We survey pipelines and power lines, and we build our own field kit. I'd like you to design a hybrid survey drone that takes off and lands straight up and flies the line on a fixed wing. We'd make about 50 a year for our crews. It has to lift up to 8 kg of payload, counting the cameras and whatever holds them. With 6 kg aboard I want eight hours in the air, so that a crew can do a day's line in one flight. Cruise at 80 km/h or better.

The cameras are a zoom, a thermal and a rangefinder that look at the same spot, all the way round and from the horizon to straight down. They mustn't touch the ground on landing. Crews work from small clearings, so keep the span under 5 m. Our permit stops at 40 kg at take-off. It travels on a trailer with a bed 2.5 m by 1.9 m, and two people must be able to put it together in a quarter of an hour without tools. Expect rain, wet grass, and surfaces at 50 °C when it stands in the sun.

It's a middle-priced machine: money matters, but not at the cost of losing an aircraft. We're a small-batch workshop for sheet, plastics and light metalwork. We have no composite lay-up and nobody trained for it, and at this volume I won't pay for hardened moulds. Buy in whatever is sensible to buy. I'd rather hear now which of these targets you can't reach than find out in the field.

The designer's answer:

**1. What the flight asks for**

I size at the permit limit of 40 kg, or 392 N.
- **Hover:** 98 N per rotor with four rotors. The front pair stands nearer the balance point and takes about 104 N each.
- **Cruise:** I take 90 km/h (25 m/s). At an assumed lift-to-drag ratio of 12, drag is 33 N. That is 33 × 25 / 0.65 = 1.3 kW at the engine, plus about 0.3 kW for charging.
- **Gusts:** I take 3 g on the wing.

**2. Batteries lift, petrol cruises**

Eight hours at 1.3 kW is over 10 kWh. The chosen packs hold 755 Wh in 4.3 kg, so an all-battery cruise would need about 59 kg of them. Petrol therefore does the long part, and the batteries do the lifting.

Tilting the lift rotors for cruise would save a propeller. It would also put a loaded pivot and its drive at each rotor, where one jam loses the aircraft. I use four fixed lift rotors and a separate pusher.

**3. Two booms carry everything that must stay apart**

- The booms stand at x ±775 and hold the rotors fore and aft of the wing. An 812 mm rotor clears the trailing edge by 19 mm and the tail's leading edge by 40 mm.
- The engine sits behind the pod, between the booms. A nose engine would put its propeller in front of the cameras and take the place of the batteries that balance the aircraft.
- An inverted V-tail joins the boom ends into a triangle. Separate fins would leave each boom a free cantilever.
- The tank lies under the wing. Burning 4.5 kg of fuel, centred 88 mm behind the quarter chord, shifts the balance by only about 10 mm.

**4. Landing on the belly**

A vertical pusher blade reaches 168 mm below the pads. Legs long enough to clear it would drag all day. Instead the starter-generator parks the blade level, and the aircraft lands on three foam pads, two along the belly and one under the nose. A failed park costs at least a propeller. So the engine controller passes the crank's angle to the autopilot, which starts the last descent only when the blade is level; failing that, it lands with the engine stopped, well away from the crew.

The turret retracts by 155 mm, which brings its underside 10 mm above the pads' soles.

**5. A wing that comes apart**

The area is 0.62 m² in the centre plus 0.79 m² in the outer panels, 1.41 m² in all. Bought carbon tubes carry the bending. At 3 g, with no relief from the wing's own weight:

| Tube | Moment | Stress |
|---|---|---|
| Main spar, 35 × 2 mm wall | 511 N m at the pod | 316 MPa |
| Joiner, 30 × 1.5 | 204 N m at the root | 224 MPa |
| Outer spar, 18 × 1.5 | 86 N m at the joiner's end | 290 MPa |

The tubes' strength isn't specified yet; it has to be, with a margin over these stresses.

The joiner hands its moment to the main spar through a printed nylon pylon. Over 180 mm that is a couple of at least 1.1 kN, so this joint gets a proof load before flight.

The joiner stays in the outer wing and slides into the pylon. Two pins set the wing's angle, and a sprung fork drops into a grooved lock pin. The front booms hold by draw latches and the tail by two thumb screws. Blind-mate plugs close the wiring at each of these joints.

**6. Skins without lay-up**

Moulded carbon sandwich would be lighter and stiffer, but the shop can't make it. Skins and pod are vacuum-formed polycarbonate, 0.8 to 1 mm on the wings and 1.5 mm on the pod, over laser-cut frames and ribs, mostly of plywood. Formed sheet needs draft and open shapes, so the pod splits at its chine and the wings at their leading edge.

Hollow or many-sided pieces, such as pylons, control surfaces, tail ends and turret shells, are printed in PA12, since 50 sets don't repay moulds. Flat metal is laser-cut, and pins and spigots are turned.

Nylon, polycarbonate and aluminium grow apart with heat. The nylon fittings and metal ribs are therefore bonded to the skins with flexible polyurethane, 0.2 to 0.6 mm thick.

**7. Booms that stay round**

The booms are 60 × 1 mm aluminium tube. At 1.6 times hover thrust, about 160 N each, the two rotors of a boom put some 88 N m on the section at the 25 mm cable hole under the wing. With the hole taken out, the section carries 49 MPa before stress concentration. The peak at the hole's edge, and its fatigue life, have to be worked out.

Such a thin wall ovals under a rocking motor. Two bonded aluminium rings, 10 mm long, back the wall under each motor and take the pedestal's screws.

**8. Drives: need against supply**

| Axis | Needs | Has |
|---|---|---|
| Front lift rotor | 104^1.5 / √(2 × 1.225 × 0.518) / 0.65 = 1.4 kW electrical, about 1.3 kW at the shaft | 4 N m at 3,750 rpm = 1.6 kW; 6.5 N m peak. Enough for hover only above 3,100 rpm, to be checked on the rotor's data |
| Pusher | 1.6 kW in cruise | 4.5 kW |
| Ruddervator | 0.6 N m at 35 m/s | 1.2 N m rated, 2.5 stall |
| Aileron | 0.3 N m at 35 m/s | the same servo |
| Turret lift | 8 kg = 78 N | 200 N |
| Pan, tilt | about 0.12 and 0.06 N m to reach 90°/s in 0.1 s | 0.3 and 0.18 N m |

All four rotors together draw about 5.3 kW, so the packs give 755 Wh / 5.3 kW = 8.5 minutes of hover from full to empty. What a take-off and a landing in wind use of it has to be measured. Each tail panel has two ruddervators with a servo each, so one jammed servo leaves half the panel working.

**9. Turret and lift**

The turret hangs 111 mm ahead of two 8 mm guide rods. Eight kilograms there gives 8.7 N m, or 4.4 N m on each of two ball bushes 45 mm long. Makers allow about 4.3 N m, and a 3 g gust triples the load, so thicker rods with larger bushes have to be drawn. A 2 mm pitch lead screw lifts it and holds by friction, with no brake; whether engine vibration makes it creep is to be tested. Pan and tilt are direct-drive hollow motors, and a slip ring lets pan turn endlessly.

**10. Power, cables and fuel**

- Two six-cell packs in series give 44.4 V, through a fused arming plug to copper bus bars on the avionics tray.
- Leads run over the tank and up into the wing, where the four motor controllers sit with their heat sinks in the airstream.
- No two sockets on the power board are alike, so leads can't be swapped.
- Fuel feed and return leave the tank top and pass the aluminium firewall in grommets. Drain holes behind the frames empty each tank bay.
- A switch on the firewall stops the engine without cutting the avionics.

**Building one**

1. Bond shoes, pads and bearers to the lower shell.
2. Thread the frames over the tank, add the skid rails and bond the cage in.
3. Fit the turret and its lift on their frame, then bond on the upper shell.
4. Screw in the avionics tray, then the firewall and the engine on its plate.
5. Slide ribs and pylons onto the spars, bond the skins and the strips over their leading edges, and bolt the centre wing to the pod.
6. Bolt on the rear booms, latch the front ones, and add outer wings and tail.
7. Fit propellers, batteries and hatch; weigh and balance.

**Keeping it running**

- Wing and tail servos, motor controllers and air-data units come out on their screwed covers. The silicone round a cover is cut first, and renewed on closing.
- Batteries and avionics are reached through the latched hatch.
- Hinge rods draw out once their grub screws are removed.

**Check against the brief**

The model that follows still lacks cover for a failed lift motor, stronger lift guides, a sealed turret ball, deeper pads with a longer turret stroke, a balanced place for heavy loads, and the seam strips of the pod and of the wing at pod and pylons. These, the rain test and the costing hold up release.

- **Span under 5 m:** met, 4.41 m over the tip lamps.
- **Trailer bed:** met for the largest piece, pod with centre wing and rear booms, at 2.07 × 1.64 m. How the wings, tail and front booms stack round it is to be tested.
- **No tools:** met, with latches, sprung locks and thumb screws. The quarter of an hour is to be tested.
- **40 kg at take-off:** met only by limiting fuel. My budget was 30.5 kg without fuel. The pieces come to an estimated 32.5 kg before cables, to be weighed.
- **8 kg payload:** not shown on mass until the aircraft is weighed, with at most 2.5 kg left for fuel, cables and the parts still to be added, and missed on balance. The turret and its lift count for about 3 kg of the payload. Another 5 kg at the turret moves the balance 5 × 510 / 40 = 64 mm forward, and the battery cradle is fixed. Heavy loads need a place nearer the wing, or batteries further aft; which of the two, and where, has to be worked out. Once enlarged, the lift bushes get a proof load for gusts before flight.
- **Eight hours with 6 kg:** missed. It needs 1.6 kW × 0.5 kg/kWh × 8 h = 6.4 kg of fuel. The tank holds that, with room for about 7.9 kg, but the permit leaves under 4.5 kg, or less than six hours. Lighter laminated skins and booms could win some of it back. For the full eight hours, 6.4 − 4.5 = 1.9 kg must be saved, plus the weight of the cables and of all the parts still to come, and the fuel that the drag of all pads and strips costs. Would you buy such parts in, or accept the shorter flight?
- **80 km/h:** designed for 90; to be flown.
- **Camera view:** missed straight aft, where the turning pusher crosses the view down to about 8° below the horizon. Otherwise met: pan is endless, and tilt runs from the horizon to past straight down. The three cameras sit parallel, at most 60 mm apart; their aim at one spot has to be measured. Straight ahead, the nose pad shows in the zoom's wide pictures, but only from about 8° above level. Can crews accept the gap aft, and turn the aircraft to look there?
- **Cameras off the ground:** met only on flat ground, by 10 mm, or 4 mm with the 6 mm foam pressed flat. The turret's axis lies 284 mm ahead of the belly pads, so on these alone a touchdown about 2° nose-down would put the turret on the ground. The nose pad, ahead of the turret and with its sole at the same height, meets the ground first. Rough ground is missed: stones and tall grass can reach the turret. That takes deeper pads and a longer turret stroke, since pads more than about 7 mm deeper would cross the zoom's level view. Their depth, which costs drag, has to be worked out for rough ground and for the stroke's room: the lift motor stands only about 16 mm under the hatch.
- **50 °C surfaces:** met for free movement. A ruddervator grows 1.3 mm in 1.85 mm of play. Not shown for strength: polycarbonate skins grow about 2 mm per metre more than carbon spars, and what that does to the bonds has to be worked out.
- **Rain:** to be tested. The hatch has a foam seal. Neutral silicone fills the gaps round the screwed covers and the controllers' heat sinks, 0.5 mm at most. It also fills the holes over the wing and boom bolts. The slots for the servo arms stay open, but they face down and the servos are sealed. Those of the wing locks face up and must stay free, so some water can get in at the roots of the outer wings. The turret bay is open below, so a wall on the nose bearer screens the batteries from it, and the turret frame has no windows in its middle, ahead of the avionics. Spray can still come over both, and round the wall's ends and through the frame's side windows, where the leads pass. The camera ball has no seals at its joint and pivots yet; they have to be added.
- **Not losing an aircraft:** missed in hover, where one failed lift motor or controller brings it down. Doubled rotors have to be worked out; with motors and controllers like the present ones they add 3.3 kg, more than is left with 8 kg aboard.
- **Price:** not costed; it has to be before release.

Two weaknesses come with formed skins. They have no stiffening between ribs, so I expect them to ripple in flight. The cost in drag and twist, and any stiffeners, have to be worked out. The leading edges and the pod's chine are butt joints on thin edges, and these will probably limit the airframe's life. Crews should inspect them regularly. A seam that opens in flight can bring the aircraft down. So polycarbonate strips, 0.5 mm thick, are bonded over the leading edges of the outer wings and the tail, and over that of the centre wing between pod and pylons. They weigh about 0.1 kg in all and cost some drag. The other seams are as weak as before, and their strips have to be worked out: along the chine they must follow its ridge round the nose, at the pylons they must pass the boom's seat, and where the wing sits in the pod they have to fit a gap of 0.7 mm.

design.py (build123d, millimetres) builds the pieces and their assembly, and ends with product, the parts list, where each made piece names the folder of its shop programs. Its other words: bodies: what moves as one, the first standing still; joins: how the copies of a body hold; joints: a tree, each at 0 in the pose drawn; stops: copies that meet at the end of a range; loops: pins that close a linkage; couples: gears, screws, belts and cables; springs: their two ends; cables: drawn only; order: each copy with the way it comes from, and how far; show: about six seconds of the product at work; yearly: how many are made in a year; spec: the ratings, loads, sizes and flows of such a product; drives: what moves each axis; tools: tool points with their payload; balances: it walks, flies, swims or balances; unit: two parts of one bought reducer or screw. Part 1 of 5:

FILE: design.py
"""Hybrid VTOL survey drone. x runs to the left wing tip, y aft, z up from the lowered turret."""
import math
from collections import defaultdict
from functools import cache

from build123d import *

# Screws in metal take medium threadlocker, and cables are laced to the ribs and frames that they pass

GLUE, SEAM = 0.1, 0.16  # bond line; that between two formed edges
# PC, nylon and aluminium grow apart with heat: where they lie along each other, they are bonded with flexible polyurethane
FLEX_BOND, RIB_BOND, SHOE_BED = 0.25, 0.2, 0.6  # its thickness on nylon fittings, on ribs, and above the belly pads' shoes
SADDLE_GAP, SPACER_D, SPACER_L = 0.7, 12, 4  # the wing stands on four spacers, clear of the shell

# ---- Wing. Its sections are drawn from the leading edge and the chord plane.
WING_Y, WING_Z = 15, 383
CHORD, TIP_CHORD, TIP_SWEEP = 385, 180, 61
CENTRE_HALF, PANEL, DIHEDRAL = 800, 1404, 4.3
SKIN, UNDER_SKIN, LAND = 0.8, 1, 6  # skin; that under the outer wings; the bonding land at the trailing edge
UPPER = ((0, 0), (0, 0.04), (0.06, 0.1), (0.26, 0.115), (0.5, 0.11), (0.7, 0.066))  # nose curve; straight from there on
LOWER = ((0, 0), (0, 0.022), (0.06, 0.0374), (0.22, 0.031))
BELLY = tuple((s, 1.7 * z) for s, z in LOWER)
TAIL_FOIL = ((0, 0), (0, 0.042), (0.07, 0.0734), (0.24, 0.06))
RIB, JOINER_RIB, SADDLE_RIB = 3, 6, 10
STRIP_W, STRIP_T = 12, 0.5  # of the strips over the leading edges' seams
PLUG_WALL = 1.2  # of the printed ends that plug into the skins
MAIN_SPAR, REAR_SPAR = (105, 13, 35), (252, 11, 16)  # y, z, diameter
JOINER, OUTER_SPAR = (143, 15, 30), (110, 6, 18)
JOINER_IN, JOINER_OUT, SPAR_HALF = 180, 450, 758
NOTCH_HALF, NOTCH_Y = 130, 309  # for the filler deck
WING_BOLT_X, WING_BOLT_Y, WING_BOLT_SEAT = 106, (79, 271), (30, 18)
PYLON_IN, PYLON_RAMP, PYLON_OUT, PYLON_WALL, PYLON_WIDTH = 595, 17, 792, 1.4, 46
CENTRE_RIBS = (137, 285, 430, PYLON_IN - RIB)  # the last carries the end of the lower skin
CENTRE_STRIP = (175, PYLON_IN - 1)  # from the pod to the pylon
OUTER_RIBS = (210, 440, 575, 900, 1120)
BOOM_BOLT_Y, BOOM_BOLT_SEAT, BOOM_WAY_Y, BOOM_WAY_D = (71, 316), (26, 7), 205, 25
ROOT_RIB, ROOT_PINS, PIN_D, PIN_DEPTH = 4, ((45, 10), (290, 8)), 8, 18
PIN_SLOT = (PIN_D + 1.6, PIN_D + 0.2)  # long and wide: the pins set the incidence, and float along the chord as the nylon pylon grows
PLUG, PLUG_SIZE = (236, 12), (30, 14)
LOCK, LOCK_SLOPE, LOCK_TOP, LOCK_LENGTH, LOCK_HALF = (178, 14), -5, 22, 68, 15
LOCK_PIN_D, LOCK_GROOVE, LOCK_PLAY, LOCK_SCREWS = 12, 5, 0.5, (16, 58)
LOCK_CATCH = (LOCK_PIN_D - LOCK_GROOVE) / 2  # how far the fork lies behind the pin's head
LOCK_TRAVEL = LOCK_CATCH + LOCK_PLAY
SLIDER_T, SLIDER_HALF, SLIDER_FOOT, SPRING_D, SPRING_Y, SPRING_FITTED, SPRING_FREE = 3, 9.5, -LOCK_TRAVEL, 4, 6.75, 12, 14.5
AILERON_IN, AILERON_OUT, AILERON_HINGE, HINGE_RIB, END_GAP = 746, 1345, 0.8, 8, 0.8
AILERON_GAP = 1.6  # at each end: the nylon aileron grows more with heat than the wing
HINGE_ROD, HINGE_BORE, HINGE_GAP, WEB, SURFACE_WALL = 3, 3.2, 5, 2, 0.9
AILERON_EYE, EYE_R, EYE_T, GRUB = 1120, 3.2, 3, 12
AILERON_HORN, AILERON_ROD, AILERON_PIN = 776, 88, 652

# ---- Covers: width, height. Each is screwed to a ring that is bonded behind the skin.
# Neutral silicone fills the gaps round the covers and the controllers' heat sinks, and the holes over the wing and boom bolts
ESC_BAY, ACCESS_BAY, TOP_BAY, PROBE_BAY, SERVO_BAY = (124, 124), (94, 84), (94, 48), (64, 58), (58, 66)
ESC_AT, PYLON_BAY_AT, TOP_BAY_AT, SENSOR_AT, PROBE_AT = (506, 188), (670, 224), (692, 272), (368, 158), (636, 141)
RING_T, RING_LAP, RING_LEDGE, COVER_T, TRAY_T = 3, 6, 7, 1, 1.5
ESC_PITCH, ESC_SINK, ESC_SCREW = 54, (44, 92), 50
PROBE_D, PROBE_LENGTH, PROBE_DROP = 10, 305, 9
AIR_DATA, AIR_DATA_Y = (50, 40, 9), 14

# ---- Servo and linkage, drawn from the shaft and the arm's middle plane.
SERVO_X, SERVO_Y, SERVO_T, SERVO_TAB, SERVO_SCREWS = (3.5, 33.5), (-26, 9), 15, (9, 11), (-29, 12)
SERVO_UP, SERVO_BAY_AT = 7.8, (15, -8.5)
ARM, ARM_T, HORN_T, HORN_TONGUE, LINK_W, LINK_LENGTH, LINK_BALL = 20, 3, 3, (9, 23), 4, 16, 4.8

# ---- Booms and lift rotors
BOOM_X, BOOM_Z, BOOM_D, BOOM_WALL = 775, 337, 60, 1
BOOM_NOSE, BOOM_TAPER, BOOM_JOINT, BOOM_END = -600, 900, 1240, 1530
JOINT_D, END_D, STUB_D, STUB_IN, STUB_OUT, TAIL_PIN_Y = 36, 26, 22, 80, 100, 1221
SPIGOT_IN, SPIGOT_OUT, SPIGOT_BORE, BOOM_LATCH_SCREWS, BOOM_LIGHT_Y = 42, 90, 52, (-32, -20), -66
KEY_SLOT, BOOM_PLUG_D, BOOM_PLUG_L, DISC_T, PLUG_DISC_Y, SOCKET_DISC_Y = (20.4, 13), 26, 24, 6, 68, 100
TAIL_PLUG_L, TAIL_SOCKET_D = 14, 14
MOTOR_Y, MOTOR_D, MOTOR_H, MOTOR_PCD, HUB_PCD, HUB_T = (-527, 825), 84, 30, 35, 23, 10
PEDESTAL_W, PEDESTAL_L, PEDESTAL_TOP, PEDESTAL_BOLT = 38, 48, 38, 15
BRACKET_T, BRACKET_R, BRACKET_TOP, BRACKET_FOOT, SIDE_SCREWS, SIDE_SCREW_Z = 2, 2, 43, 24, (-17, 0, 17), 31
BOOM_NUT, CLAMP_D, CLAMP_T = (20, 14, 8), 34, 3
SEAT_BORE, SEAT_L, SEAT_LEAD = 44, 10, 1  # two bonded rings keep the boom round under each motor, and take its pedestal's screws
LIFT_BLADE = ((14, 26, 4, 9, 0), (40, 32, 16, 8, 0), (75, 64, 22, 6, 10), (115, 88, 18, 5, 19), (180, 80, 13, 4, 16),
              (260, 62, 10, 3, 10), (340, 44, 8, 2.4, 4), (390, 30, 7, 1.8, 1), (406, 14, 7, 1.2, 2))  # radius, chord, pitch, thickness, lag

# ---- Tail. Its panels are drawn from the apex, x down the panel.
TAIL_Y, APEX_Z, TAIL_CHORD, TAIL_HINGE = 1272, 928, 245, 166
TAIL_SLOPE = math.degrees(math.atan2(APEX_Z - BOOM_Z, BOOM_X))
TAIL_LENGTH = math.hypot(APEX_Z - BOOM_Z, BOOM_X)
TAIL_IN, TAIL_OUT, TAIL_PLUG, TAIL_SPAR, TAIL_SOCKET = 78, 930, 6, (40, 0, 20), (24, 952)
TAIL_MID = (TAIL_IN + TAIL_OUT) / 2
TAIL_RIBS, TAIL_WAY, TAIL_ROD = (290, 715), 100, 63
RUDDER_LENGTH = TAIL_MID - TAIL_IN - RIB / 2 - 2 * END_GAP
RUDDER_STARTS, RUDDER_HORN = (TAIL_IN + END_GAP, TAIL_MID + RIB / 2 + END_GAP), 395

# ---- Pod: y, half width at the chine, bottom, top, fullness below and above.
NOSE_Y, POD_END, CHINE_Z, POD_WALL, RIDGE, LEAN = -830, 420, 269, 1.5, 5, 0.055
POD = ((NOSE_Y, 0, CHINE_Z, CHINE_Z, 2, 2), (-780, 72, 222, 324, 2, 2.1), (-680, 121, 187, 388, 2.2, 2.4), (-540, 157, 163, 436, 2.6, 2.9),
       (-350, 168, 157, 450, 3.3, 3.5), (-100, 164, 158, 442, 3.9, 4.2), (130, 154, 161, 424, 4.2, 5), (POD_END, 137, 166, 403, 4.4, 5.4))
POD_TURNS = (0, 2.5, 6, 12, 21, 31, 41, 51, 62, 75, 90)
SILL_Y, SILL_Z, SILL_SLOPE, SILL_W, SEAL_T, SEAL_GAP, DECK_R = -178, 364, 4.3, 16, 5, 3.4, 3.5
LATCH_Y, LATCH_RIVETS, LATCH_T, RIVET_HOLE, RIVET_GRIP = (-538, -178), (-8, 8), 1.2, 2.1, 3
TURRET_OPENING = (-548, -294, 107)  # front, back, half width
FRAME_T, TURRET_FRAME_Y, TANK_FRAME_Y = 6, -260, -15  # aft faces
RAIL_X, RAIL_Z, RAIL_D = 56, 177, 10
BLOCK = (24, 16, 30)  # wing block
BLOCK_SCREWS = ((-7, -23), (7, -23))
TANK_W, TANK_Z, TANK_R, TANK_WALL, NECK_D, FILLER_Y, FILLER_TOP = 200, (189, 330), 30, 2.5, 38, 371, 398
FUEL_TAPS, TAP_D, ELBOW_Z, ELBOW_STEM, FILLER_D = ((-36, 368), (36, 368)), 12, 8, 14, 25  # feed and return
DRAIN_D = 6  # spilt fuel and rain leave each tank bay at its lowest point, behind the frame
PAD_X, PAD_W, PAD_Y, PAD_Z, PAD_T, PAD_R = 72, 42, (-116, 356), 145, 6, 5
SHOE_JOINT, SHOE_PITCH, SHOE_RIM, SHOE_PIP = 136, 72, 5, 4
NOSE_PAD_Y = (-665, -585)  # under the nose bearer's web, ahead of the turret
BATTERY, BATTERY_Y, STRAP_X, STRAP_W = (200, 78, 68), -555, 55, 25  # in the nose, to balance the engine
PAYLOAD_Y, PAYLOAD_Z = -140, 196
TRAY_Z, TRAY_W, SHELF_T, ANGLE, ANGLE_T, ANGLE_L, TRAY_SCREW_X = 300, 224, 3, 15, 3, 200, 75
BEARER_Y, BEARER_WALL, BEARER_BELLY, BEARER_SIDE = (-236, -23), 1.8, ((120, -84), (120, -33)), ((230, -221), (230, -179))
NOSE_BEARER_Y, NOSE_SHELF_Z, NOSE_SCREWS = (-700, -511), 236, ((68, -682), (100, -606))
FIREWALL_T, FIREWALL_SCREWS = 3, ((82, 188), (112, 282), (84, 374))

# ---- Engine
ENGINE_Z, ENGINE_Y, ENGINE_PLATE_T, ENGINE_BOLTS, MOUNT_AT = 282, 466, 4, 70, (68, 52)
ISOLATOR = 15
STANDOFF = ENGINE_Y - ENGINE_PLATE_T - ISOLATOR - POD_END - FIREWALL_T
CYLINDER_Y, STAGGER, HEAD_X, SILENCER_Z, THROTTLE_Z = 550, 7, 118, 196, 366
PUSHER_Y, PUSHER_T, PUSHER_PCD, PUSHER_ANGLE, WASHER_D, WASHER_T = 643, 24, 29, -50, 44, 6
PUSHER_BLADE = ((14, 30, 12, 18, 0), (55, 36, 28, 14, 0), (110, 50, 30, 9, 2), (180, 46, 21, 6, 3), (250, 34, 16, 4, 3), (290, 22, 14, 2.6, 3), (305, 10, 13, 1.6, 4))
THROTTLE_X, THROTTLE_SCREWS = -30, (6, 28)
ECU, ECU_AT, PUMP, PUMP_AT, UNIT_SCREW = (84, 40, 20), (0, 205), (84, 26, 24), (0, 366), 34
SWITCH, SWITCH_AT = (22, 34, 18), (78, 282)
CHARGER, CHARGER_AT = (34, 56, 22), (-64, 282)  # bedded in thermal paste on the firewall, which is its heat sink

# ---- Turret
TURRET_Y, BALL_R, BALL_WALL, BALL_FLAT, BALL_SPLIT, PAN, TILT = -400, 92, 2.5, 68, -32, -15, 31
WINDOWS = {"zoom": (0, 24, 80, 80), "thermal": (21, -21, 62, 62), "range": (-19, -21, 34, 52)}  # bearing, elevation, width, height
BALL_SCREWS, BENCH_Y, BENCH_T, BENCH_SCREWS = (48, 61), 30, 3, ((-46, 32), (46, 32), (0, -60))
CAMERAS = {"zoom": (0, 24, 50, 56, 96), "thermal": (27, -30, 44, 44, 84), "range": (-25, -30, 30, 44, 84)}  # x, z, width, height, length
YOKE_R, YOKE_HALF, YOKE_SIDE, YOKE_TOP, CHEEK_R, CHEEK_T, CHEEK_PCD = 102, 54, 92, 106, 42, 6, 70
TILT_D, TILT_PCD, PAN_D, PAN_H, PAN_PCD = 52, 30, 70, 24, 44
TRUNNION_BEARING, TRUNNION_BORE, TRUNNION_PAD = (15, 24, 5), 8, 7  # 6802
LIFT_Y, LIFT_ROD_X, LIFT_ROD_D, STROKE, LEAD, BUSH_L, BAR_T, CARRIAGE_T = -289, 70, 8, 155, 2, 45, 8, 6
CARRIAGE_Z = BALL_R + YOKE_TOP + PAN_H
FOOT_Z, HEAD_Z = CARRIAGE_Z - BUSH_L - BAR_T, CARRIAGE_Z + CARRIAGE_T + STROKE
BAR_SCREW_X, STEPPER, STEPPER_HOLES, BUSH_SCREW, NUT_SCREW, DRUM_D = 45, 42, 31, 12, 8, 156  # NEMA 17 face

# ---- Avionics: size, and place on the tray
AUTOPILOT, AUTOPILOT_AT = (64, 96, 28), (-62, -190)
RADIO, RADIO_AT = (60, 84, 20), (-62, -88)
REGULATOR, REGULATOR_AT = (30, 60, 16), (-6, -76)
BOARD, BOARD_AT, BOARD_HOLES, BOARD_LIFT = (110, 90, 1.6), (46, -192), (100, 80), 8
BUS_X, BUS_Y, BUS_HOLES, BUS_T = (36, 72), -68, (-20, 0, 20), 5
WIDE_WASHER = (5.3, 15, 1.2)  # DIN 9021 M5: bore, outside, thickness
GNSS_AT, MAST_D, AERIAL, LEAD_WAY = (0, -650, 350), 30, (24, 70, 14), (96, -88)
ARMING, ARMING_AT, FUSE, FUSE_AT = (26, 40, 26), (62, -123), (30, 34, 16), (8, -126)

ADD, CUT, KEEP = Mode.ADD, Mode.SUBTRACT, Mode.INTERSECT
ON_BASE = (Align.CENTER, Align.CENTER, Align.MIN)
CLEAR = {2: 2.4, 2.5: 2.9, 3: 3.4, 4: 4.5, 5: 5.5, 6: 6.6}
PILOT = {2.2: 1.7, 2.9: 2.3}
X, Y, Z = Vector(1, 0, 0), Vector(0, 1, 0), Vector(0, 0, 1)


# ======================================================================== features
def block(x0, x1, y0, y1, z0, z1, mode=ADD):
    with Locations((min(x0, x1), min(y0, y1), min(z0, z1))):
        Box(abs(x1 - x0), abs(y1 - y0), abs(z1 - z0), align=(Align.MIN,) * 3, mode=mode)


def rod(d, a, b, mode=ADD):
    a, b = Vector(a), Vector(b)
    with Locations(Plane(a, z_dir=b - a)):
        Cylinder(d / 2, (b - a).length, align=ON_BASE, mode=mode)


def bore(d, a, b):
    rod(d, a, b, CUT)


def holes(d, points, z0, z1):
    with Locations(*[(x, y, z0) for x, y in points]):
        Cylinder(d / 2, z1 - z0, align=ON_BASE, mode=CUT)


def slab(w, h, r, z0, z1, at=(0, 0), plane=Plane.XY, mode=ADD):
    """A rectangle with round corners, from z0 to z1."""
    with BuildSketch(plane.offset(z0)) as outline:
        with Locations(at):
            RectangleRounded(w, h, r)
    extrude(outline.sketch, z1 - z0, dir=plane.z_dir, mode=mode)


def prism(points, plane, start, end, mode=ADD, r=0):
    with BuildSketch(plane.offset(start)) as outline:
        Polygon(*points, align=None)
        if r:
            fillet(outline.vertices(), r)
    extrude(outline.sketch, end - start, dir=plane.z_dir, mode=mode)


def lathe(profile, mode=ADD):
    """Revolves (radius, z) corners about z."""
    with BuildSketch(Plane.XZ) as half:
        Polygon(*profile, align=None)
    revolve(half.sketch, Axis.Z, mode=mode)


def circle_of(pcd, count=4, start=45):
    return [(pcd / 2 * math.cos(a), pcd / 2 * math.sin(a)) for a in (math.radians(start + 360 * k / count) for k in range(count))]


def corners(w, h):
    return [(sx * w / 2, sy * h / 2) for sx in (-1, 1) for sy in (-1, 1)]


def both_sides(points):
    return [(s * x, y) for x, y in points for s in (1, -1)]


def solve(f, lo, hi):
    """Where f changes sign between lo and hi."""
    for _ in range(40):
        mid = (lo + hi) / 2
        lo, hi = (mid, hi) if (f(mid) > 0) == (f(lo) > 0) else (lo, mid)
    return (lo + hi) / 2


def smooth(places, values, at):
    """A value on a smooth curve through the given ones, which never overshoots them."""
    k = min(max(i for i, place in enumerate(places) if place <= at), len(places) - 2)
    h = places[k + 1] - places[k]
    t, rates = (at - places[k]) / h, [(b - a) / (v - u) for a, b, u, v in zip(values, values[1:], places, places[1:])]
    slopes = [rates[0], *(2 * a * b / (a + b) if a * b > 0 else 0 for a, b in zip(rates, rates[1:])), rates[-1]]
    return (1 + 2 * t) * (1 - t) ** 2 * values[k] + t * (1 - t) ** 2 * h * slopes[k] + t * t * (3 - 2 * t) * values[k + 1] + t * t * (t - 1) * h * slopes[k + 1]


def spline(points, tangents=None, steps=None):
    return Edge.make_spline([Vector(p) for p in points], tangents, parameters=steps or list(range(len(points))), scale=False)


def lines(*points):
    return [Edge.make_line(a, b) for a, b in zip(points, points[1:])]


def mirrored(left):
    with BuildPart() as p:
        add(mirror(left, Plane.YZ, mode=Mode.PRIVATE))
    return p.part


def facing(origin, normal, x_dir=None):
    return Plane(origin, x_dir=x_dir, z_dir=normal).location


def point(place, *p):
    return (place * Pos(*p)).position


def way(place, v):
    return point(place, *v) - place.position


def hand(side, place):
    """The place itself on the left (1); its mirror image on the right (-1)."""
    if side > 0:
        return place
    o, x, z = place.position, way(place, X), way(place, Z)
    return facing((-o.X, o.Y, o.Z), (-z.X, z.Y, z.Z), (x.X, -x.Y, -x.Z))


# ======================================================================== aerofoils
def bezier(shape, t):
    while len(shape) > 1:
        shape = [(a[0] + t * (b[0] - a[0]), a[1] + t * (b[1] - a[1])) for a, b in zip(shape, shape[1:])]
    return Vector(*shape[0])


class Foil:
    """A panel's sections. Offsets count outward from the inside of its skin."""

    def __init__(self, upper, lower, chord, taper=0.0, sweep=0.0):
        self.shape, self.root, self.taper, self.sweep = {1: upper, -1: lower}, chord, taper, sweep

    def chord(self, x):
        return self.root - self.taper * x

    def nose(self, x):
        return self.sweep * x

    def at(self, x, fraction):
        return self.nose(x) + fraction * self.chord(x)

    def height(self, x, y, side):
        shape, c = self.shape[side], self.chord(x) - SKIN - LAND
        s = (y - self.nose(x) - SKIN) / c
        if s >= shape[-1][0]:
            return side * c * shape[-1][1] * (1 - s) / (1 - shape[-1][0])
        return side * c * bezier(shape, solve(lambda t: bezier(shape, t).X - s, 0, 1)).Y

    def flank(self, x, side, off, stop=None):
        shape, c, y0 = self.shape[side], self.chord(x) - SKIN - LAND, self.nose(x) + SKIN
        rates = [(b[0] - a[0], b[1] - a[1]) for a, b in zip(shape, shape[1:])]
        points, steps = [], 12
        for k in range(steps + 1):
            p, t = bezier(shape, k / steps) * c, bezier(rates, k / steps).normalized()
            points.append(Vector(x, y0 + p.X - off * t.Y, side * (p.Y + off * t.X)))
        ends = [Vector(0, r[0], side * r[1]) * (c * len(rates) / steps) for r in (rates[0], rates[-1])]
        last = points[-1]
        end = Vector(x, y0 + c, side * off) if stop is None else Vector(x, stop, last.Z + (stop - last.Y) * ends[1].Z / ends[1].Y)
        return [spline(points, ends), Edge.make_line(last, end)], points[0], end

    def skin(self, x, side, outside=SKIN, inside=0.0):
        (outer, a, b), (inner, c, d), end = self.flank(x, side, outside), self.flank(x, side, inside, self.at(x, 0.92) if inside else None), self.at(x, 1)
        return Wire([*outer, *lines(b, (x, end, side * outside), (x, end, 0), *([(x, d.Y, 0)] if inside else []), d), *inner, *lines(c, a)])

    def outside(self, x, off=SKIN):
        (upper, _, a), (lower, _, b), end = self.flank(x, 1, off), self.flank(x, -1, off), self.at(x, 1)
        return Wire([*upper, *lines(a, (x, end, off), (x, end, -off), b), *lower])

    def inside(self, x, off=-GLUE, stop=None):
        stop = stop or self.at(x, 0.93)
        (upper, _, a), (lower, _, b) = self.flank(x, 1, off, stop), self.flank(x, -1, off, stop)
        return Wire([*upper, *lines(a, b), *lower])


def ruled(*wires):
    return Solid.make_loft(list(wires), ruled=True)


CENTRE = Foil(UPPER, LOWER, CHORD)
DEEP = Foil(UPPER, BELLY, CHORD)
OUTER = Foil(UPPER, LOWER, CHORD, (CHORD - TIP_CHORD) / PANEL, TIP_SWEEP / PANEL)
FIN = Foil(TAIL_FOIL, TAIL_FOIL, TAIL_CHORD)

WING = Pos(0, WING_Y, WING_Z)
ROOT = Pos(CENTRE_HALF, 0, 0) * Rot(0, -DIHEDRAL, 0)  # the left panel, in the centre wing
TAIL = Pos(0, TAIL_Y, APEX_Z) * Rot(0, TAIL_SLOPE, 0)  # the left tail panel
BOOM = Pos(BOOM_X, 0, BOOM_Z)
SILL = Pos(0, SILL_Y, SILL_Z) * Rot(SILL_SLOPE, 0, 0)


def bay(foil, at, side=-1, across=X, reach=30, gap=GLUE):
    """A cover's frame: on the inside of the skin, z pointing into the panel."""
    x, y = at
    on = lambda u, v: Vector(u, v, foil.height(u, v, side))
    aft, span = on(x, y + reach) - on(x, y - reach), on(x + reach, y) - on(x - reach, y)
    inward = span.cross(aft).normalized() * -side
    inward = (inward - across * inward.dot(across)).normalized() if across != X else inward
    return facing((on(x, y + reach) + on(x, y - reach)) / 2 + inward * gap, inward, span if across == X else across)


def aileron_hinge(x):
    """The hinge point at x, and the radius of the aileron's nose there."""
    y = OUTER.at(x, AILERON_HINGE)
    top, bottom = OUTER.height(x, y, 1), OUTER.height(x, y, -1)
    return Vector(x, y, (top + bottom) / 2), (top - bottom) / 2 + SKIN - 0.1


HINGE_IN, HINGE_OUT = aileron_hinge(AILERON_IN)[0], aileron_hinge(AILERON_OUT)[0]
HINGE_WAY = (HINGE_OUT - HINGE_IN).normalized()
AILERON_AT = facing(aileron_hinge(AILERON_HORN)[0], HINGE_WAY.cross(Y), HINGE_WAY)
RUDDER_R = FIN.height(0, TAIL_HINGE, 1) + SKIN


def servo_bay(foil, hinge, ahead, body_side):
    """A servo's frame under its shaft, in the plane of its horn; and the frame of its cover."""
    axis, p = way(hinge, X), point(hinge, 0, -ahead, 0)
    place = bay(foil, (p.X, p.Y), across=axis, gap=GLUE if foil is FIN else 0.25)
    place = Pos(axis * (hinge.position - place.position).dot(axis)) * place
    return place, place * Pos(body_side * SERVO_BAY_AT[0], SERVO_BAY_AT[1], 0)


RUDDER_AT = [Pos(start + RUDDER_HORN, TAIL_HINGE, 0) for start in RUDDER_STARTS]
AILERON_SERVO = servo_bay(OUTER, AILERON_AT, AILERON_ROD, 1)
RUDDER_SERVOS = [servo_bay(FIN, at, TAIL_ROD, -1) for at in RUDDER_AT]


def bond_line(z=0):
    """Trims a skin or shell back from the plane where it meets its other half."""
    block(-PANEL, PANEL, NOSE_Y, POD_END + 1, z - SEAM / 2, z + SEAM / 2, CUT)


def nose_strip(foil, x0, x1, off=SKIN + GLUE):
    """A strip bonded over the seam of a leading edge."""
    a, b = x0 - 1, x1 + 1
    with BuildPart() as p:
        add(ruled(*[foil.outside(x, off + STRIP_T) for x in (x0, x1)]))
        prism([(a, foil.nose(a) + STRIP_W), (b, foil.nose(b) + STRIP_W), (b, 2 * CHORD), (a, 2 * CHORD)], Plane.XY, -60, 60, CUT)
        add(ruled(*[foil.outside(x, off) for x in (a, b)]), mode=CUT)
    return p.part


def make_centre_strip():
    return nose_strip(CENTRE, *CENTRE_STRIP)


@cache
def make_wing_strip_left():
    # Each half follows its own skin, since the lower one is thicker
    with BuildPart() as under:
        add(nose_strip(OUTER, 0, AILERON_OUT, UNDER_SKIN + GLUE))
        block(-5, PANEL, -10, CHORD, 0, 60, CUT)
    with BuildPart() as p:
        add(nose_strip(OUTER, 0, AILERON_OUT))
        block(-5, PANEL, -10, CHORD, -60, 0, CUT)
        add(under.part)
    return p.part


def make_tail_strip():
    return nose_strip(FIN, TAIL_IN, TAIL_OUT)


def window(size, place, play=0.5):
    """Routs a cover's opening, square to the chord plane."""
    p, x = point(place, 0, 0, -SKIN / 2), way(place, X)
    slab(size[0] + 2 * play, size[1] + 2 * play, 4 + play, -25, 12, plane=Plane((p.X, p.Y, 0 if p.Z < 0 else p.Z), x_dir=(x.X, x.Y, 0)) if x.X > 0 else Plane(p), mode=CUT)


# ======================================================================== pod surface
@cache
def pod_row(y):
    """The pod's row at y, on a smooth curve through the given rows."""
    places = [math.sqrt(row[0] - NOSE_Y) for row in POD]
    return [smooth(places, column, math.sqrt(y - NOSE_Y)) for column in list(zip(*POD))[1:]]


def pod_point(y, turn, side, inset=0.0):
    """A point of the left side, turn degrees above (side 1) or below the chine, inset from the outside."""
    def plain(y, turn):
        half, bottom, top, n_low, n_up = pod_row(y)
        high, n = (top - CHINE_Z, n_up) if side > 0 else (CHINE_Z - bottom, n_low)
        c, s = math.cos(math.radians(turn)), math.sin(math.radians(turn))
        r = (abs(c) ** n + abs(s) ** n) ** (-1 / n)
        rise = high * r * s
        return complex((half - LEAN * rise - RIDGE * min(half / 120, 1) * (1 - math.exp(-rise / 9))) * r * c, rise)

    p = plain(y, turn)
    if inset:
        along = plain(y, turn + 0.01) - p
        normal = along / abs(along) * -1j
        out = complex(1, normal.imag / normal.real * turn / 12) if turn < 12 else normal  # the wall runs out level at the chine
        slope = ((plain(y + 0.01, turn) - p) / 0.01 * normal.conjugate()).real
        p -= inset * math.hypot(1, slope) * out / (out * normal.conjugate()).real
    return Vector(p.real if turn < 90 else 0, y, CHINE_Z + side * p.imag)


def pod_arc(y, side, inset=0.0):
    left = [pod_point(y, turn, side if turn else 1, inset) for turn in POD_TURNS]
    return spline(left + [Vector(-p.X, y, p.Z) for p in left[-2::-1]], steps=[*POD_TURNS, *(180 - turn for turn in POD_TURNS[-2::-1])])


@cache
def pod_body(side, inset=0.0, start=NOSE_Y, end=POD_END):
    """The solid above (1) or below the chine; with an inset, the room inside it, which runs on past the chine."""
    first = max(start, NOSE_Y + 1.5 + inset * 1.1)
    count = 26 if start == NOSE_Y else 5
    stations = [first + (end - first) * (k / count) ** (1.8 if start == NOSE_Y else 1) for k in range(count + 1)]
    arcs, past, draft = [pod_arc(y, side, inset) for y in stations], Z * (-side * 5), X * 0.4
    return Solid.make_loft([Wire([arc, *(lines(arc @ 1, arc @ 1 + past - draft, arc @ 0 + past + draft, arc @ 0) if inset else lines(arc @ 1, arc @ 0))]) for arc in arcs])


def pod_section(y, inset):
    """The outline across the pod, as a sketch of x and z."""
    return Face(Wire([pod_arc(y, side, inset) for side in (1, -1)])).moved(Plane.XZ.offset(-y).location.inverse())


def on_pod(y, side, x=None, z=None, lift=0.06):
    """A frame on the pod's left side at x or at z: z points out, y up round the section."""
    turn = solve(lambda t: pod_point(y, t, side).X - x if z is None else pod_point(y, t, side).Z - z, 0, 90)
    p = pod_point(y, turn, side)
    up = (pod_point(y, turn + 0.1, side) - p) * side
    normal = (pod_point(y + 0.1, turn, side) - p).cross(up).normalized()
    return facing(p + normal * lift, normal, up.cross(normal))


def sill_z(y):
    return SILL_Z + (y - SILL_Y) * math.tan(math.radians(SILL_SLOPE))


def saddle_z(y):
    """The inside of the wing saddle."""
    return WING_Z + CENTRE.height(0, y - WING_Y, -1) - SKIN - SADDLE_GAP - POD_WALL


def sill_line(inset, end):
    """The hatch line as x and y, from the left round the nose to the right, inset in plan."""
    front = solve(lambda y: pod_row(y)[2] - sill_z(y), NOSE_Y, -500)
    at = lambda y: complex(pod_point(y, solve(lambda t: pod_point(y, t, 1).Z - sill_z(y), 0, 90), 1).X, y)
    left = []
    for k in range(12, 0, -1):
        y = front + (end - front) * (k / 12) ** 2
        along = at(y + 0.1) - at(y)
        left.append(at(y) + inset * 1j * along / abs(along))
    return [(p.real, p.imag) for p in left] + [(0, front + inset)] + [(-p.real, p.imag) for p in left[::-1]]


@cache
def hatch_edge():
    """Where the inside of the hatch comes down to 1.5 above the wing, from left to right."""
    def meet(turn):
        gap = lambda y: pod_point(y, turn, 1, POD_WALL).Z - WING_Z - CENTRE.height(0, y - WING_Y + 2, 1) - SKIN - 1.5
        return pod_point(solve(gap, WING_Y - 1, 140), turn, 1, POD_WALL)

    low = solve(lambda turn: pod_point(WING_Y, turn, 1, POD_WALL).Z - WING_Z - 12, 0, 90)
    left = [meet(low + (90 - low) * (k / 8) ** 1.5) for k in range(9)]
    return left + [Vector(-p.X, p.Y, p.Z) for p in left[-2::-1]]


# ======================================================================== pod
BEARER_SCREWS = [on_pod(y, -1, x=x) for x, y in BEARER_BELLY] + [on_pod(y, -1, z=z) for z, y in BEARER_SIDE]
NOSE_SCREW_AT = [hand(s, on_pod(y, -1, x=x)) for x, y in NOSE_SCREWS for s in (1, -1)]
LATCH_AT = [hand(s, on_pod(y, 1, z=sill_z(y) - 19)) for y in LATCH_Y for s in (1, -1)]
KEEPER_AT = [hand(s, on_pod(y, 1, z=sill_z(y) + 14, lift=0.15)) for y in LATCH_Y for s in (1, -1)]
WING_FRAME_Y = (WING_Y + WING_BOLT_Y[0] + BLOCK[1] / 2 + FRAME_T, WING_Y + WING_BOLT_Y[1] - BLOCK[1] / 2)
RIB_FOOT = [CENTRE.height(0, y + BLOCK[1] / 2, -1) + RIB_BOND for y in WING_BOLT_Y]
BLOCK_TOP = [WING_Z + foot - SPACER_L for foot in RIB_FOOT]
ANGLE_SCREWS = [(x, TRAY_Z - 9) for x in (-88, 88)]


def drill_at(d, place, depth, x=0, y=0):
    bore(d, point(place, x, y, 2), point(place, x, y, -depth))


def trim_shell():
    """The tail frame stands just proud of the shells, so that the firewall bears on it."""
    bond_line(CHINE_Z)
    block(-200, 200, POD_END - GLUE, POD_END + 1, 0, 500, CUT)


def turret_opening(grow, top):
    front, back, half = TURRET_OPENING
    with BuildSketch(Plane.XY.offset(140)) as outline:
        with Locations((0, (front + back) / 2)):
            SlotOverall(back - front + 2 * grow, 2 * (half + grow), rotation=90)
    extrude(outline.sketch, top - 140, mode=CUT)


def make_lower_shell():
    with BuildPart() as p:
        add(pod_body(-1))
        add(pod_body(-1, POD_WALL), mode=CUT)
        trim_shell()
        turret_opening(0, CHINE_Z - 10)
        holes(DRAIN_D, [(0, y + DRAIN_D) for y in (TANK_FRAME_Y, *WING_FRAME_Y)], PAD_Z, CHINE_Z)
        for place in NOSE_SCREW_AT + [hand(s, at) for at in BEARER_SCREWS for s in (1, -1)]:
            drill_at(CLEAR[3], place, 4)
    return p.part


def deck_body(inset):
    """The upper pod with its hatch sill, wing saddle and filler deck."""
    drop, deck = inset / math.cos(math.radians(SILL_SLOPE)), WING_Y + NOTCH_Y + 1 + inset
    edges = CENTRE.flank(0, -1, SKIN + SADDLE_GAP + inset, deck - WING_Y)[0]
    seat = solve(lambda t: WING_Z + (edges[0] @ t).Z - sill_z(WING_Y + (edges[0] @ t).Y) + drop, 0, 0.5)
    saddle = [edge.moved(WING) for edge in (edges[0].trim(seat, 1), edges[1])]
    a, b = saddle[0] @ 0, saddle[1] @ 1
    far = NOSE_Y - 10
    above = Face(Wire([*saddle, *lines(b, (0, deck + 12, 500), (0, far, 500), (0, far, sill_z(far) - drop), a)]))
    with BuildPart() as p:
        add(pod_body(1, inset))
        extrude(above, 200, both=True, mode=CUT)
        skin = max(p.faces().filter_by(GeomType.BSPLINE), key=lambda face: face.center().Z)
        fillet([edge for edge in skin.edges() if edge.center().Z > CHINE_Z + 20 and edge.center().Y < POD_END - 1], DECK_R - inset)
    return p.part


def make_upper_shell():
    with BuildPart() as p:
        add(deck_body(0))
        add(deck_body(POD_WALL), mode=CUT)
        trim_shell()
        with BuildSketch(Plane.XY.offset(CHINE_Z + 20)) as openings:
            with BuildLine():
                edge = Spline(*sill_line(SILL_W, TANK_FRAME_Y - 4))
                Line(edge @ 1, edge @ 0)
            make_face()
            fillet([v for v in openings.vertices() if v.Y > -60], 12)
            with Locations((0, 190)):
                RectangleRounded(150, 140, 20)  # cable way into the wing
            with Locations((0, FILLER_Y)):
                Circle(NECK_D / 2 + 3)
        extrude(amount=160, mode=CUT)
        holes(SPACER_D + 1, both_sides([(WING_BOLT_X, WING_Y + y) for y in WING_BOLT_Y]), 350, 400)
        for place in LATCH_AT:
            for y in LATCH_RIVETS:
                drill_at(RIVET_HOLE, place, 5, y=y)
    return p.part


HATCH_AT = SILL * Pos(0, 0, SEAL_GAP)


def make_hatch():
    back = HATCH_AT.inverse()
    edge = [point(back, *q) for q in hatch_edge()]
    corner = point(back, 0, WING_Y - 4, WING_Z).Y
    with BuildPart() as p:
        add(pod_body(1).moved(back))
        add(pod_body(1, POD_WALL).moved(back), mode=CUT)
        with BuildSketch():
            with BuildLine():
                curve = Spline((edge[0].X + 7, corner), *[(q.X, q.Y) for q in edge], (-edge[0].X - 7, corner))
                Polyline(curve @ 1, (-200, corner), (-200, -700), (200, -700), (200, corner), curve @ 0)
            make_face()
        extrude(amount=200, mode=KEEP)
        for place in KEEPER_AT:
            drill_at(RIVET_HOLE, back * place, 4)
    return p.part


def make_hatch_seal():
    flat = lambda inset: [(x, (y - SILL_Y) / math.cos(math.radians(SILL_SLOPE))) for x, y in sill_line(inset, WING_Y - 5)]
    with BuildPart() as p:
        with BuildSketch():
            with BuildLine():
                outer, inner = Spline(*flat(0)), Spline(*flat(12))
                Line(outer @ 0, inner @ 0)
                Line(outer @ 1, inner @ 1)
            make_face()
        extrude(amount=SEAL_T)
    return p.part


def make_hatch_trim():
    edge, r = hatch_edge(), 2.2
    outward = [(b - a).cross(-Z).normalized() * -1 for a, b in zip([edge[0], *edge], [*edge[1:], edge[-1]])]
    with BuildPart() as p:
        with BuildLine():
            path = Spline(*[q + out * (r - 0.2) + Z * 0.9 for q, out in zip(edge, outward)])
        with BuildSketch(Plane(path @ 0, z_dir=path % 0)):
            Circle(r)
        sweep(path=path)
    return p.part


def frame_blank(aft, top):
    """A pod frame up to top, with the holes for the skid rails."""
    narrow = min((aft, aft - FRAME_T), key=lambda y: pod_row(y)[0])
    with BuildSketch() as blank:
        add(pod_section(narrow, POD_WALL + SEAM))
        with Locations((0, top)):
            Rectangle(400, 200, align=(Align.CENTER, Align.MIN), mode=CUT)
        if aft < POD_END:
            fillet(blank.vertices().group_by(Axis.Y)[-1], DECK_R)
        if aft > TURRET_FRAME_Y:
            with Locations((RAIL_X, RAIL_Z), (-RAIL_X, RAIL_Z)):
                Circle(RAIL_D / 2 + GLUE, mode=CUT)
    extrude(blank.sketch, FRAME_T, dir=Z)


def light(w, h, *places, r=10):
    for at in places:
        slab(w, h, r, -1, 20, at, mode=CUT)


def make_turret_frame():
    with BuildPart() as p:
        frame_blank(TURRET_FRAME_Y, sill_z(TURRET_FRAME_Y - FRAME_T) - POD_WALL - 0.2)
        slab(130, 100, 12, 0, FRAME_T, (0, HEAD_Z + BAR_T + 8 - 50))
        light(44, 100, (122, 272), (-122, 272))  # for the leads; the middle stays shut, against spray from the turret bay
        holes(CLEAR[4], both_sides([(BAR_SCREW_X, z + BAR_T / 2) for z in (FOOT_Z, HEAD_Z)]), 0, FRAME_T)
        holes(CLEAR[3], ANGLE_SCREWS, 0, FRAME_T)
    return p.part


def make_tank_frame():
    with BuildPart() as p:
        frame_blank(TANK_FRAME_Y, sill_z(TANK_FRAME_Y - FRAME_T) - POD_WALL - 0.2)
        light(104, 72, (70, 240), (-70, 240), r=18)
        light(210, 44, (0, 338))
        holes(CLEAR[3], ANGLE_SCREWS, 0, FRAME_T)
    return p.part


def wing_frame(k):
    with BuildPart() as p:
        frame_blank(WING_FRAME_Y[k], min(saddle_z(WING_FRAME_Y[k] - d) for d in (0, FRAME_T)) - 0.2)
        light(TANK_W + 0.6, TANK_Z[1] - TANK_Z[0] + 0.6, (0, sum(TANK_Z) / 2), r=TANK_R + 0.3)
        light(140, 20, (0, TANK_Z[1] + 18), r=9)
        holes(CLEAR[4], both_sides([(WING_BOLT_X + x, BLOCK_TOP[k] + z) for x, z in BLOCK_SCREWS]), 0, FRAME_T)
    return p.part


def make_front_wing_frame():
    return wing_frame(0)


def make_rear_wing_frame():
    return wing_frame(1)


def make_tail_frame():
    with BuildPart() as p:
        frame_blank(POD_END, 450)
        light(84, 160, (56, 277), (-56, 277), r=14)
        light(100, 22, (0, PUMP_AT[1] + 6), r=8)
        holes(5.5, both_sides(FIREWALL_SCREWS), 0, FRAME_T)
    return p.part


MOUNTS = [(x, ENGINE_Z + z) for x, z in corners(2 * MOUNT_AT[0], 2 * MOUNT_AT[1])]
LOOM_WAY, STOP_WAY = (55, 349), (76, 350)
FIREWALL_WAYS = [*((x, TANK_Z[1] + ELBOW_Z) for x, _ in FUEL_TAPS), *both_sides([LOOM_WAY]), STOP_WAY]


def make_firewall():
    with BuildPart() as p:
        with BuildSketch():
            add(pod_section(POD_END, 0))
        extrude(amount=FIREWALL_T)
        holes(CLEAR[4], both_sides(FIREWALL_SCREWS), 0, FIREWALL_T)
        holes(CLEAR[5], MOUNTS, 0, FIREWALL_T)
        holes(CLEAR[3], both_sides([(UNIT_SCREW, ECU_AT[1]), (UNIT_SCREW, PUMP_AT[1])]) + unit_screws(SWITCH, SWITCH_AT) + unit_screws(CHARGER, CHARGER_AT), 0, FIREWALL_T)
        holes(10, FIREWALL_WAYS, 0, FIREWALL_T)
    return p.part


def make_wing_block():
    w, t, h = BLOCK
    with BuildPart() as p:
        prism([(-w / 2, -h), (w / 2, -h), (w / 2, -14), (7, 0), (-7, 0), (-w / 2, -14)], Plane.XY, 0, t, r=2)
        holes(4, BLOCK_SCREWS, 0, t)
        bore(6, (0, 0, t / 2), (0, -17, t / 2))
    return p.part


def tank_body(inset):
    """The tank's outside, or with an inset its inside."""
    y0, y1 = TANK_FRAME_Y + 0.3, POD_END - FRAME_T - 0.3
    with BuildPart() as p:
        block(inset - TANK_W / 2, TANK_W / 2 - inset, y0 + inset, y1 - inset, TANK_Z[0] + inset, TANK_Z[1] - inset)
        fillet(p.edges(), TANK_R - inset)
        rod(NECK_D - 2 * inset, (0, FILLER_Y, TANK_Z[1] - 20), (0, FILLER_Y, FILLER_TOP - inset))
        neck = max(p.faces().filter_by(GeomType.CYLINDER), key=lambda face: face.center().Z)
        fillet([edge for edge in neck.edges() if edge.bounding_box().max.Z < TANK_Z[1] + 1], 3 + inset)
    return p.part


def make_tank():
    with BuildPart() as p:
        add(tank_body(0))
        add(tank_body(TANK_WALL), mode=CUT)
        holes(FILLER_D, [(0, FILLER_Y)], FILLER_TOP - 6, FILLER_TOP)
        holes(TAP_D, FUEL_TAPS, TANK_Z[1] - 6, TANK_Z[1])
    return p.part


def pad_outline(inset=0.0):
    h, (y0, y1) = PAD_W / 2 - inset, PAD_Y
    return [(-h, y1 - inset), (-h, y0 + 36), (9 - h, y0 + inset), (h - 9, y0 + inset), (h, y0 + 36), (h, y1 - inset)]


def make_belly_pad():
    with BuildPart() as p:
        prism(pad_outline(), Plane.XY, 0, PAD_T, r=PAD_R)
    return p.part


def pad_shoe(y0, y1):
    # Levels the belly for its pad; in two lengths, so that it is printed lying flat
    sole = Plane((PAD_X, 0, PAD_Z + PAD_T))
    with BuildPart() as pips:  # four about its middle keep the bed's thickness, and its ends float
        with Locations(sole):
            with Locations(*[(x, (y0 + y1) / 2 + y) for x, y in corners(PAD_W - SHOE_RIM, SHOE_PITCH)]):
                Cylinder(SHOE_PIP / 2, 30, align=ON_BASE)
        add(pod_body(-1).moved(Pos(0, 0, -GLUE)), mode=CUT)
    with BuildPart() as p:
        prism(pad_outline(), sole, 0, 30, r=PAD_R)
        for k in range(-3, 3):
            slab(PAD_W - 2 * SHOE_RIM, SHOE_PITCH - 4, 4, 2, 30, (0, SHOE_JOINT + (k + 0.5) * SHOE_PITCH), sole, CUT)
        block(0, 200, y0, y1, 0, CHINE_Z, KEEP)
        add(pod_body(-1).moved(Pos(0, 0, -SHOE_BED)), mode=CUT)
        add(pips.part)
    return p.part


@cache
def make_front_shoe_left():
    return pad_shoe(PAD_Y[0] - 1, SHOE_JOINT)


@cache
def make_rear_shoe_left():
    return pad_shoe(SHOE_JOINT, PAD_Y[1] + 1)


def make_nose_shoe():
    length = NOSE_PAD_Y[1] - NOSE_PAD_Y[0]
    sole, pocket = Plane((0, sum(NOSE_PAD_Y) / 2, PAD_Z + PAD_T)), length / 2 - SHOE_RIM - 2
    with BuildPart() as pips:  # they keep the bed's thickness here too
        with Locations(sole):
            with Locations(*corners(PAD_W - SHOE_RIM, 24)):
                Cylinder(SHOE_PIP / 2, 50, align=ON_BASE)
        add(pod_body(-1).moved(Pos(0, 0, -GLUE)), mode=CUT)
    with BuildPart() as p:
        slab(PAD_W, length, PAD_R, 0, 50, plane=sole)
        for side in (1, -1):
            slab(PAD_W - 2 * SHOE_RIM, pocket, 4, 2, 50, (0, side * (pocket / 2 + 2)), sole, CUT)
        add(pod_body(-1).moved(Pos(0, 0, -FLEX_BOND)), mode=CUT)
        add(pips.part)
    return p.part


def make_nose_pad():
    with BuildPart() as p:
        slab(PAD_W, NOSE_PAD_Y[1] - NOSE_PAD_Y[0], PAD_R, 0, PAD_T)
    return p.part


def screw_boss(place):
    rod(9, point(place, 0, 0, 0), point(place, 0, 0, -11))


@cache
def make_tray_bearer_left():
    (y0, y1), ledge = BEARER_Y, PAYLOAD_Z - SHELF_T
    with BuildPart() as p:
        block(104, 170, y0, y1, 160, 240)
        add(pod_body(-1, POD_WALL + FLEX_BOND + BEARER_WALL, y0 - 20, y1 + 20), mode=CUT)
        block(92, 170, y0, y1, ledge - 2.5, ledge)
        for y in (y0, (y0 + y1) / 2, y1 - 1.5):
            block(104, 170, y, y + 1.5, 160, ledge)
        for place in BEARER_SCREWS:
            screw_boss(place)
        add(pod_body(-1, POD_WALL + FLEX_BOND, y0 - 10, y1 + 10), mode=KEEP)
        for place in BEARER_SCREWS:
            drill_at(PILOT[2.9], place, 12)
    return p.part


def mast(z0, z1):
    with BuildPart() as p:
        lathe([(0, z0), (MAST_D / 2, z0), (MAST_D / 2, z1 - 9), (MAST_D / 2 + 7, z1 - 2), (MAST_D / 2 + 7, z1), (0, z1)])
    return p.part


def make_nose_bearer():
    """Cradles the batteries on two beams, and holds the satellite antenna up clear of them."""
    (y0, y1), top, (w, length, _), (_, mast_y, mast_top) = NOSE_BEARER_Y, NOSE_SHELF_Z, BATTERY, GNSS_AT
    beam = BATTERY_Y - length / 2 - 3
    with BuildPart() as p:
        block(-160, 160, y0, y1, 150, top)
        add(pod_body(-1, POD_WALL + FLEX_BOND + BEARER_WALL, y0 - 20, y1 + 20), mode=CUT)
        turret_opening(2, top - 30)
        block(-160, 160, y0, y1, top - SHELF_T, top)
        block(-1, 1, y0, beam, 150, top)
        block(-160, 160, beam - 2, beam, 150, top)
        block(-160, 160, y1 - 2, y1, top - 26, top)
        rod(MAST_D, (0, mast_y, 150), (0, mast_y, top))
        for place in NOSE_SCREW_AT:
            screw_boss(place)
        add(pod_body(-1, POD_WALL + FLEX_BOND, y0 - 10, y1 + 10), mode=KEEP)
        with Locations((0, mast_y, 0)):
            add(mast(top, mast_top))
        holes(MAST_D - 4, [(0, mast_y)], top - 40, mast_top)
        slab(w + 7, length + 7, 4, top, top + 16, (0, BATTERY_Y))
        slab(w + 1, length + 1, 1, top, top + 16, (0, BATTERY_Y), mode=CUT)
        for x in (STRAP_X, -STRAP_X):
            block(x - STRAP_W / 2 - 1, x + STRAP_W / 2 + 1, beam - 2, y1, top, top + 16, CUT)
            for side in (1, -1):
                slab(STRAP_W + 2, 2.4, 1, top - SHELF_T, top, (x, BATTERY_Y + side * (length / 2 + 1)), mode=CUT)
            slab(56, 64, 10, top - SHELF_T, top, (x, mast_y), mode=CUT)
        lid = top + 2 * BATTERY[2] + 10  # a wall screens the batteries from the turret bay
        block(-(w + 7) / 2, (w + 7) / 2, y1 - 1.5, y1, top - SHELF_T, lid)
        for side in (1, -1):
            block(side * (w / 2 + 2), side * (w + 7) / 2, y1 - 14, y1, top - SHELF_T, lid)
        for place in NOSE_SCREW_AT:
            drill_at(PILOT[2.9], place, 12)
    return p.part


def make_payload_tray():
    with BuildPart() as p:
        slab(TRAY_W, BEARER_Y[1] - BEARER_Y[0] + 14, 8, 0, SHELF_T, (0, sum(BEARER_Y) / 2 - 7 - PAYLOAD_Y))
        light(60, 76, *corners(100, 100))
    return p.part


TRAY_SCREWS = both_sides([(TRAY_SCREW_X, TURRET_FRAME_Y + 9), (TRAY_SCREW_X, TANK_FRAME_Y - FRAME_T - 9)])

UNITS = {"Autopilot": (AUTOPILOT, AUTOPILOT_AT), "Radio": (RADIO, RADIO_AT), "Servo regulator": (REGULATOR, REGULATOR_AT),
         "Arming socket": (ARMING, ARMING_AT), "Charger fuse": (FUSE, FUSE_AT)}
BOARD_POSTS = [(BOARD_AT[0] + x, BOARD_AT[1] + y) for x, y in corners(*BOARD_HOLES)]


def unit_screws(size, at=(0, 0)):
    return [(at[0], at[1] + s * (size[1] / 2 - 8)) for s in (1, -1)]


def make_avionics_tray():
    y0, y1 = TURRET_FRAME_Y + 3, TANK_FRAME_Y - FRAME_T - 1
    with BuildPart() as p:
        slab(TRAY_W, y1 - y0, 6, 0, SHELF_T, (0, (y0 + y1) / 2))
        holes(CLEAR[3], TRAY_SCREWS + BOARD_POSTS + [q for unit in UNITS.values() for q in unit_screws(*unit)], 0, SHELF_T)
        holes(CLEAR[5], [(x, BUS_Y + y) for x in BUS_X for y in BUS_HOLES], 0, SHELF_T)
        light(70, 50, BOARD_AT)
        holes(12, [LEAD_WAY, ARMING_AT], 0, SHELF_T)  # battery leads
    return p.part


def make_tray_rail():
    with BuildPart() as p:
        prism([(0, 0), (ANGLE, 0), (ANGLE, ANGLE_T), (ANGLE_T, ANGLE_T), (ANGLE_T, ANGLE), (0, ANGLE)], Plane.YZ, -ANGLE_L / 2, ANGLE_L / 2)
        for x, _ in ANGLE_SCREWS:
            bore(3, (x, 0, 9), (x, ANGLE_T, 9))
        holes(3, both_sides([(TRAY_SCREW_X, 9)]), 0, ANGLE_T)
    return p.part


def make_bus_bar():
    with BuildPart() as p:
        slab(16, 60, 3, 0, BUS_T)
        holes(5, [(0, y) for y in BUS_HOLES], 0, BUS_T)
    return p.part


def make_power_board():
    with BuildPart() as p:
        slab(BOARD[0], BOARD[1], 3, 0, BOARD[2])
        holes(3.2, corners(*BOARD_HOLES), 0, BOARD[2])
    return p.part


# ======================================================================== centre wing
def tube_hole(tube, x0, x1, play=2 * GLUE):
    y, z, d = tube
    bore(d + play, (x0, y, z), (x1, y, z))


def rib_window(foil, x, y0, y1, x0, x1, web=6):
    """A lightening hole between y0 and y1 that leaves web above and below."""
    points = [(y, foil.height(x, y, side) - side * web) for y, side in ((y0, -1), (y1, -1), (y1, 1), (y0, 1))]
    low = min(points[2][1] - points[1][1], points[3][1] - points[0][1])
    prism(points, Plane.YZ, x0, x1, CUT, r=min(6, low / 2 - 1))


def plate(wire, x, t):
    """A section at x, as a plate about x = 0."""
    extrude(Face(wire).moved(Pos(-x, 0, 0)), t / 2, both=True)


def deck_notch():
    slab(2 * NOTCH_HALF, 200, 4, -40, 60, (0, NOTCH_Y + 100), mode=CUT)


WING_BOLTS = both_sides([(WING_BOLT_X, y) for y in WING_BOLT_Y])
TOP_BAY_FRAME = bay(CENTRE, TOP_BAY_AT, 1, reach=TOP_BAY[1] / 2 + RING_LAP, gap=0.02)
ESC_FRAME, PYLON_BAY_FRAME = bay(CENTRE, ESC_AT), bay(DEEP, PYLON_BAY_AT, gap=PYLON_WALL - SKIN + FLEX_BOND)


def make_centre_upper_skin():
    with BuildPart() as p:
        extrude(Face(CENTRE.skin(0, 1)), PYLON_OUT, both=True)
        bond_line()
        deck_notch()
        holes(12, WING_BOLTS, 0, 60)
        holes(11, both_sides([(BOOM_X, y) for y in BOOM_BOLT_Y]), 0, 60)
        for side in (1, -1):
            window(TOP_BAY, hand(side, TOP_BAY_FRAME))
    return p.part


def make_centre_lower_skin():
    with BuildPart() as p:
        extrude(Face(CENTRE.skin(0, -1)), PYLON_IN, both=True)
        bond_line()
        deck_notch()
        holes(SPACER_D + 1, WING_BOLTS, -30, 0)
        slab(136, 80, 12, -30, 0, (0, 185), mode=CUT)  # cable way from the pod
        for side in (1, -1):
            window(ESC_BAY, hand(side, ESC_FRAME))
    return p.part


def make_centre_rib():
    with BuildPart() as p:
        plate(CENTRE.inside(0), 0, RIB)
        for spar in (MAIN_SPAR, REAR_SPAR):
            tube_hole(spar, -RIB, RIB)
        for y0, y1 in ((30, 78), (135, 232), (270, 305)):
            rib_window(CENTRE, 0, y0, y1, -RIB, RIB)
    return p.part


def make_saddle_rib():
    """Carries the pod from the spars on two bolts."""
    t = SADDLE_RIB
    with BuildPart() as p:
        plate(CENTRE.inside(0, -RIB_BOND), 0, t)
        block(-t, t, WING_BOLT_Y[0] - 16, WING_BOLT_Y[1] + 16, -20, 50, KEEP)
        for spar in (MAIN_SPAR, REAR_SPAR):
            tube_hole(spar, -t, t)
        for y, seat, foot in zip(WING_BOLT_Y, WING_BOLT_SEAT, RIB_FOOT):
            slab(14, 40, 1.5, -t, t, (y, seat + 20), Plane.YZ, CUT)
            block(-t, t, y - BLOCK[1] / 2, y + BLOCK[1] / 2, -20, foot, CUT)
            holes(CLEAR[6], [(0, y)], -20, 50)
        rib_window(CENTRE, 0, 135, 232, -t, t)
    return p.part


def make_notch_web():
    y = NOTCH_Y - 1
    with BuildPart() as p:
        block(-CENTRE_RIBS[0] + RIB / 2 + GLUE, CENTRE_RIBS[0] - RIB / 2 - GLUE, y - WEB, y, CENTRE.height(0, y, -1) + GLUE, CENTRE.height(0, y, 1) - GLUE)
    return p.part


ROOT_SEATS = [*((at, PIN_D) for at in ROOT_PINS), (LOCK, LOCK_PIN_D)]


def root_bore(d, at, x0, x1, mode=CUT):
    rod(d, point(ROOT, x0, *at), point(ROOT, x1, *at), mode)
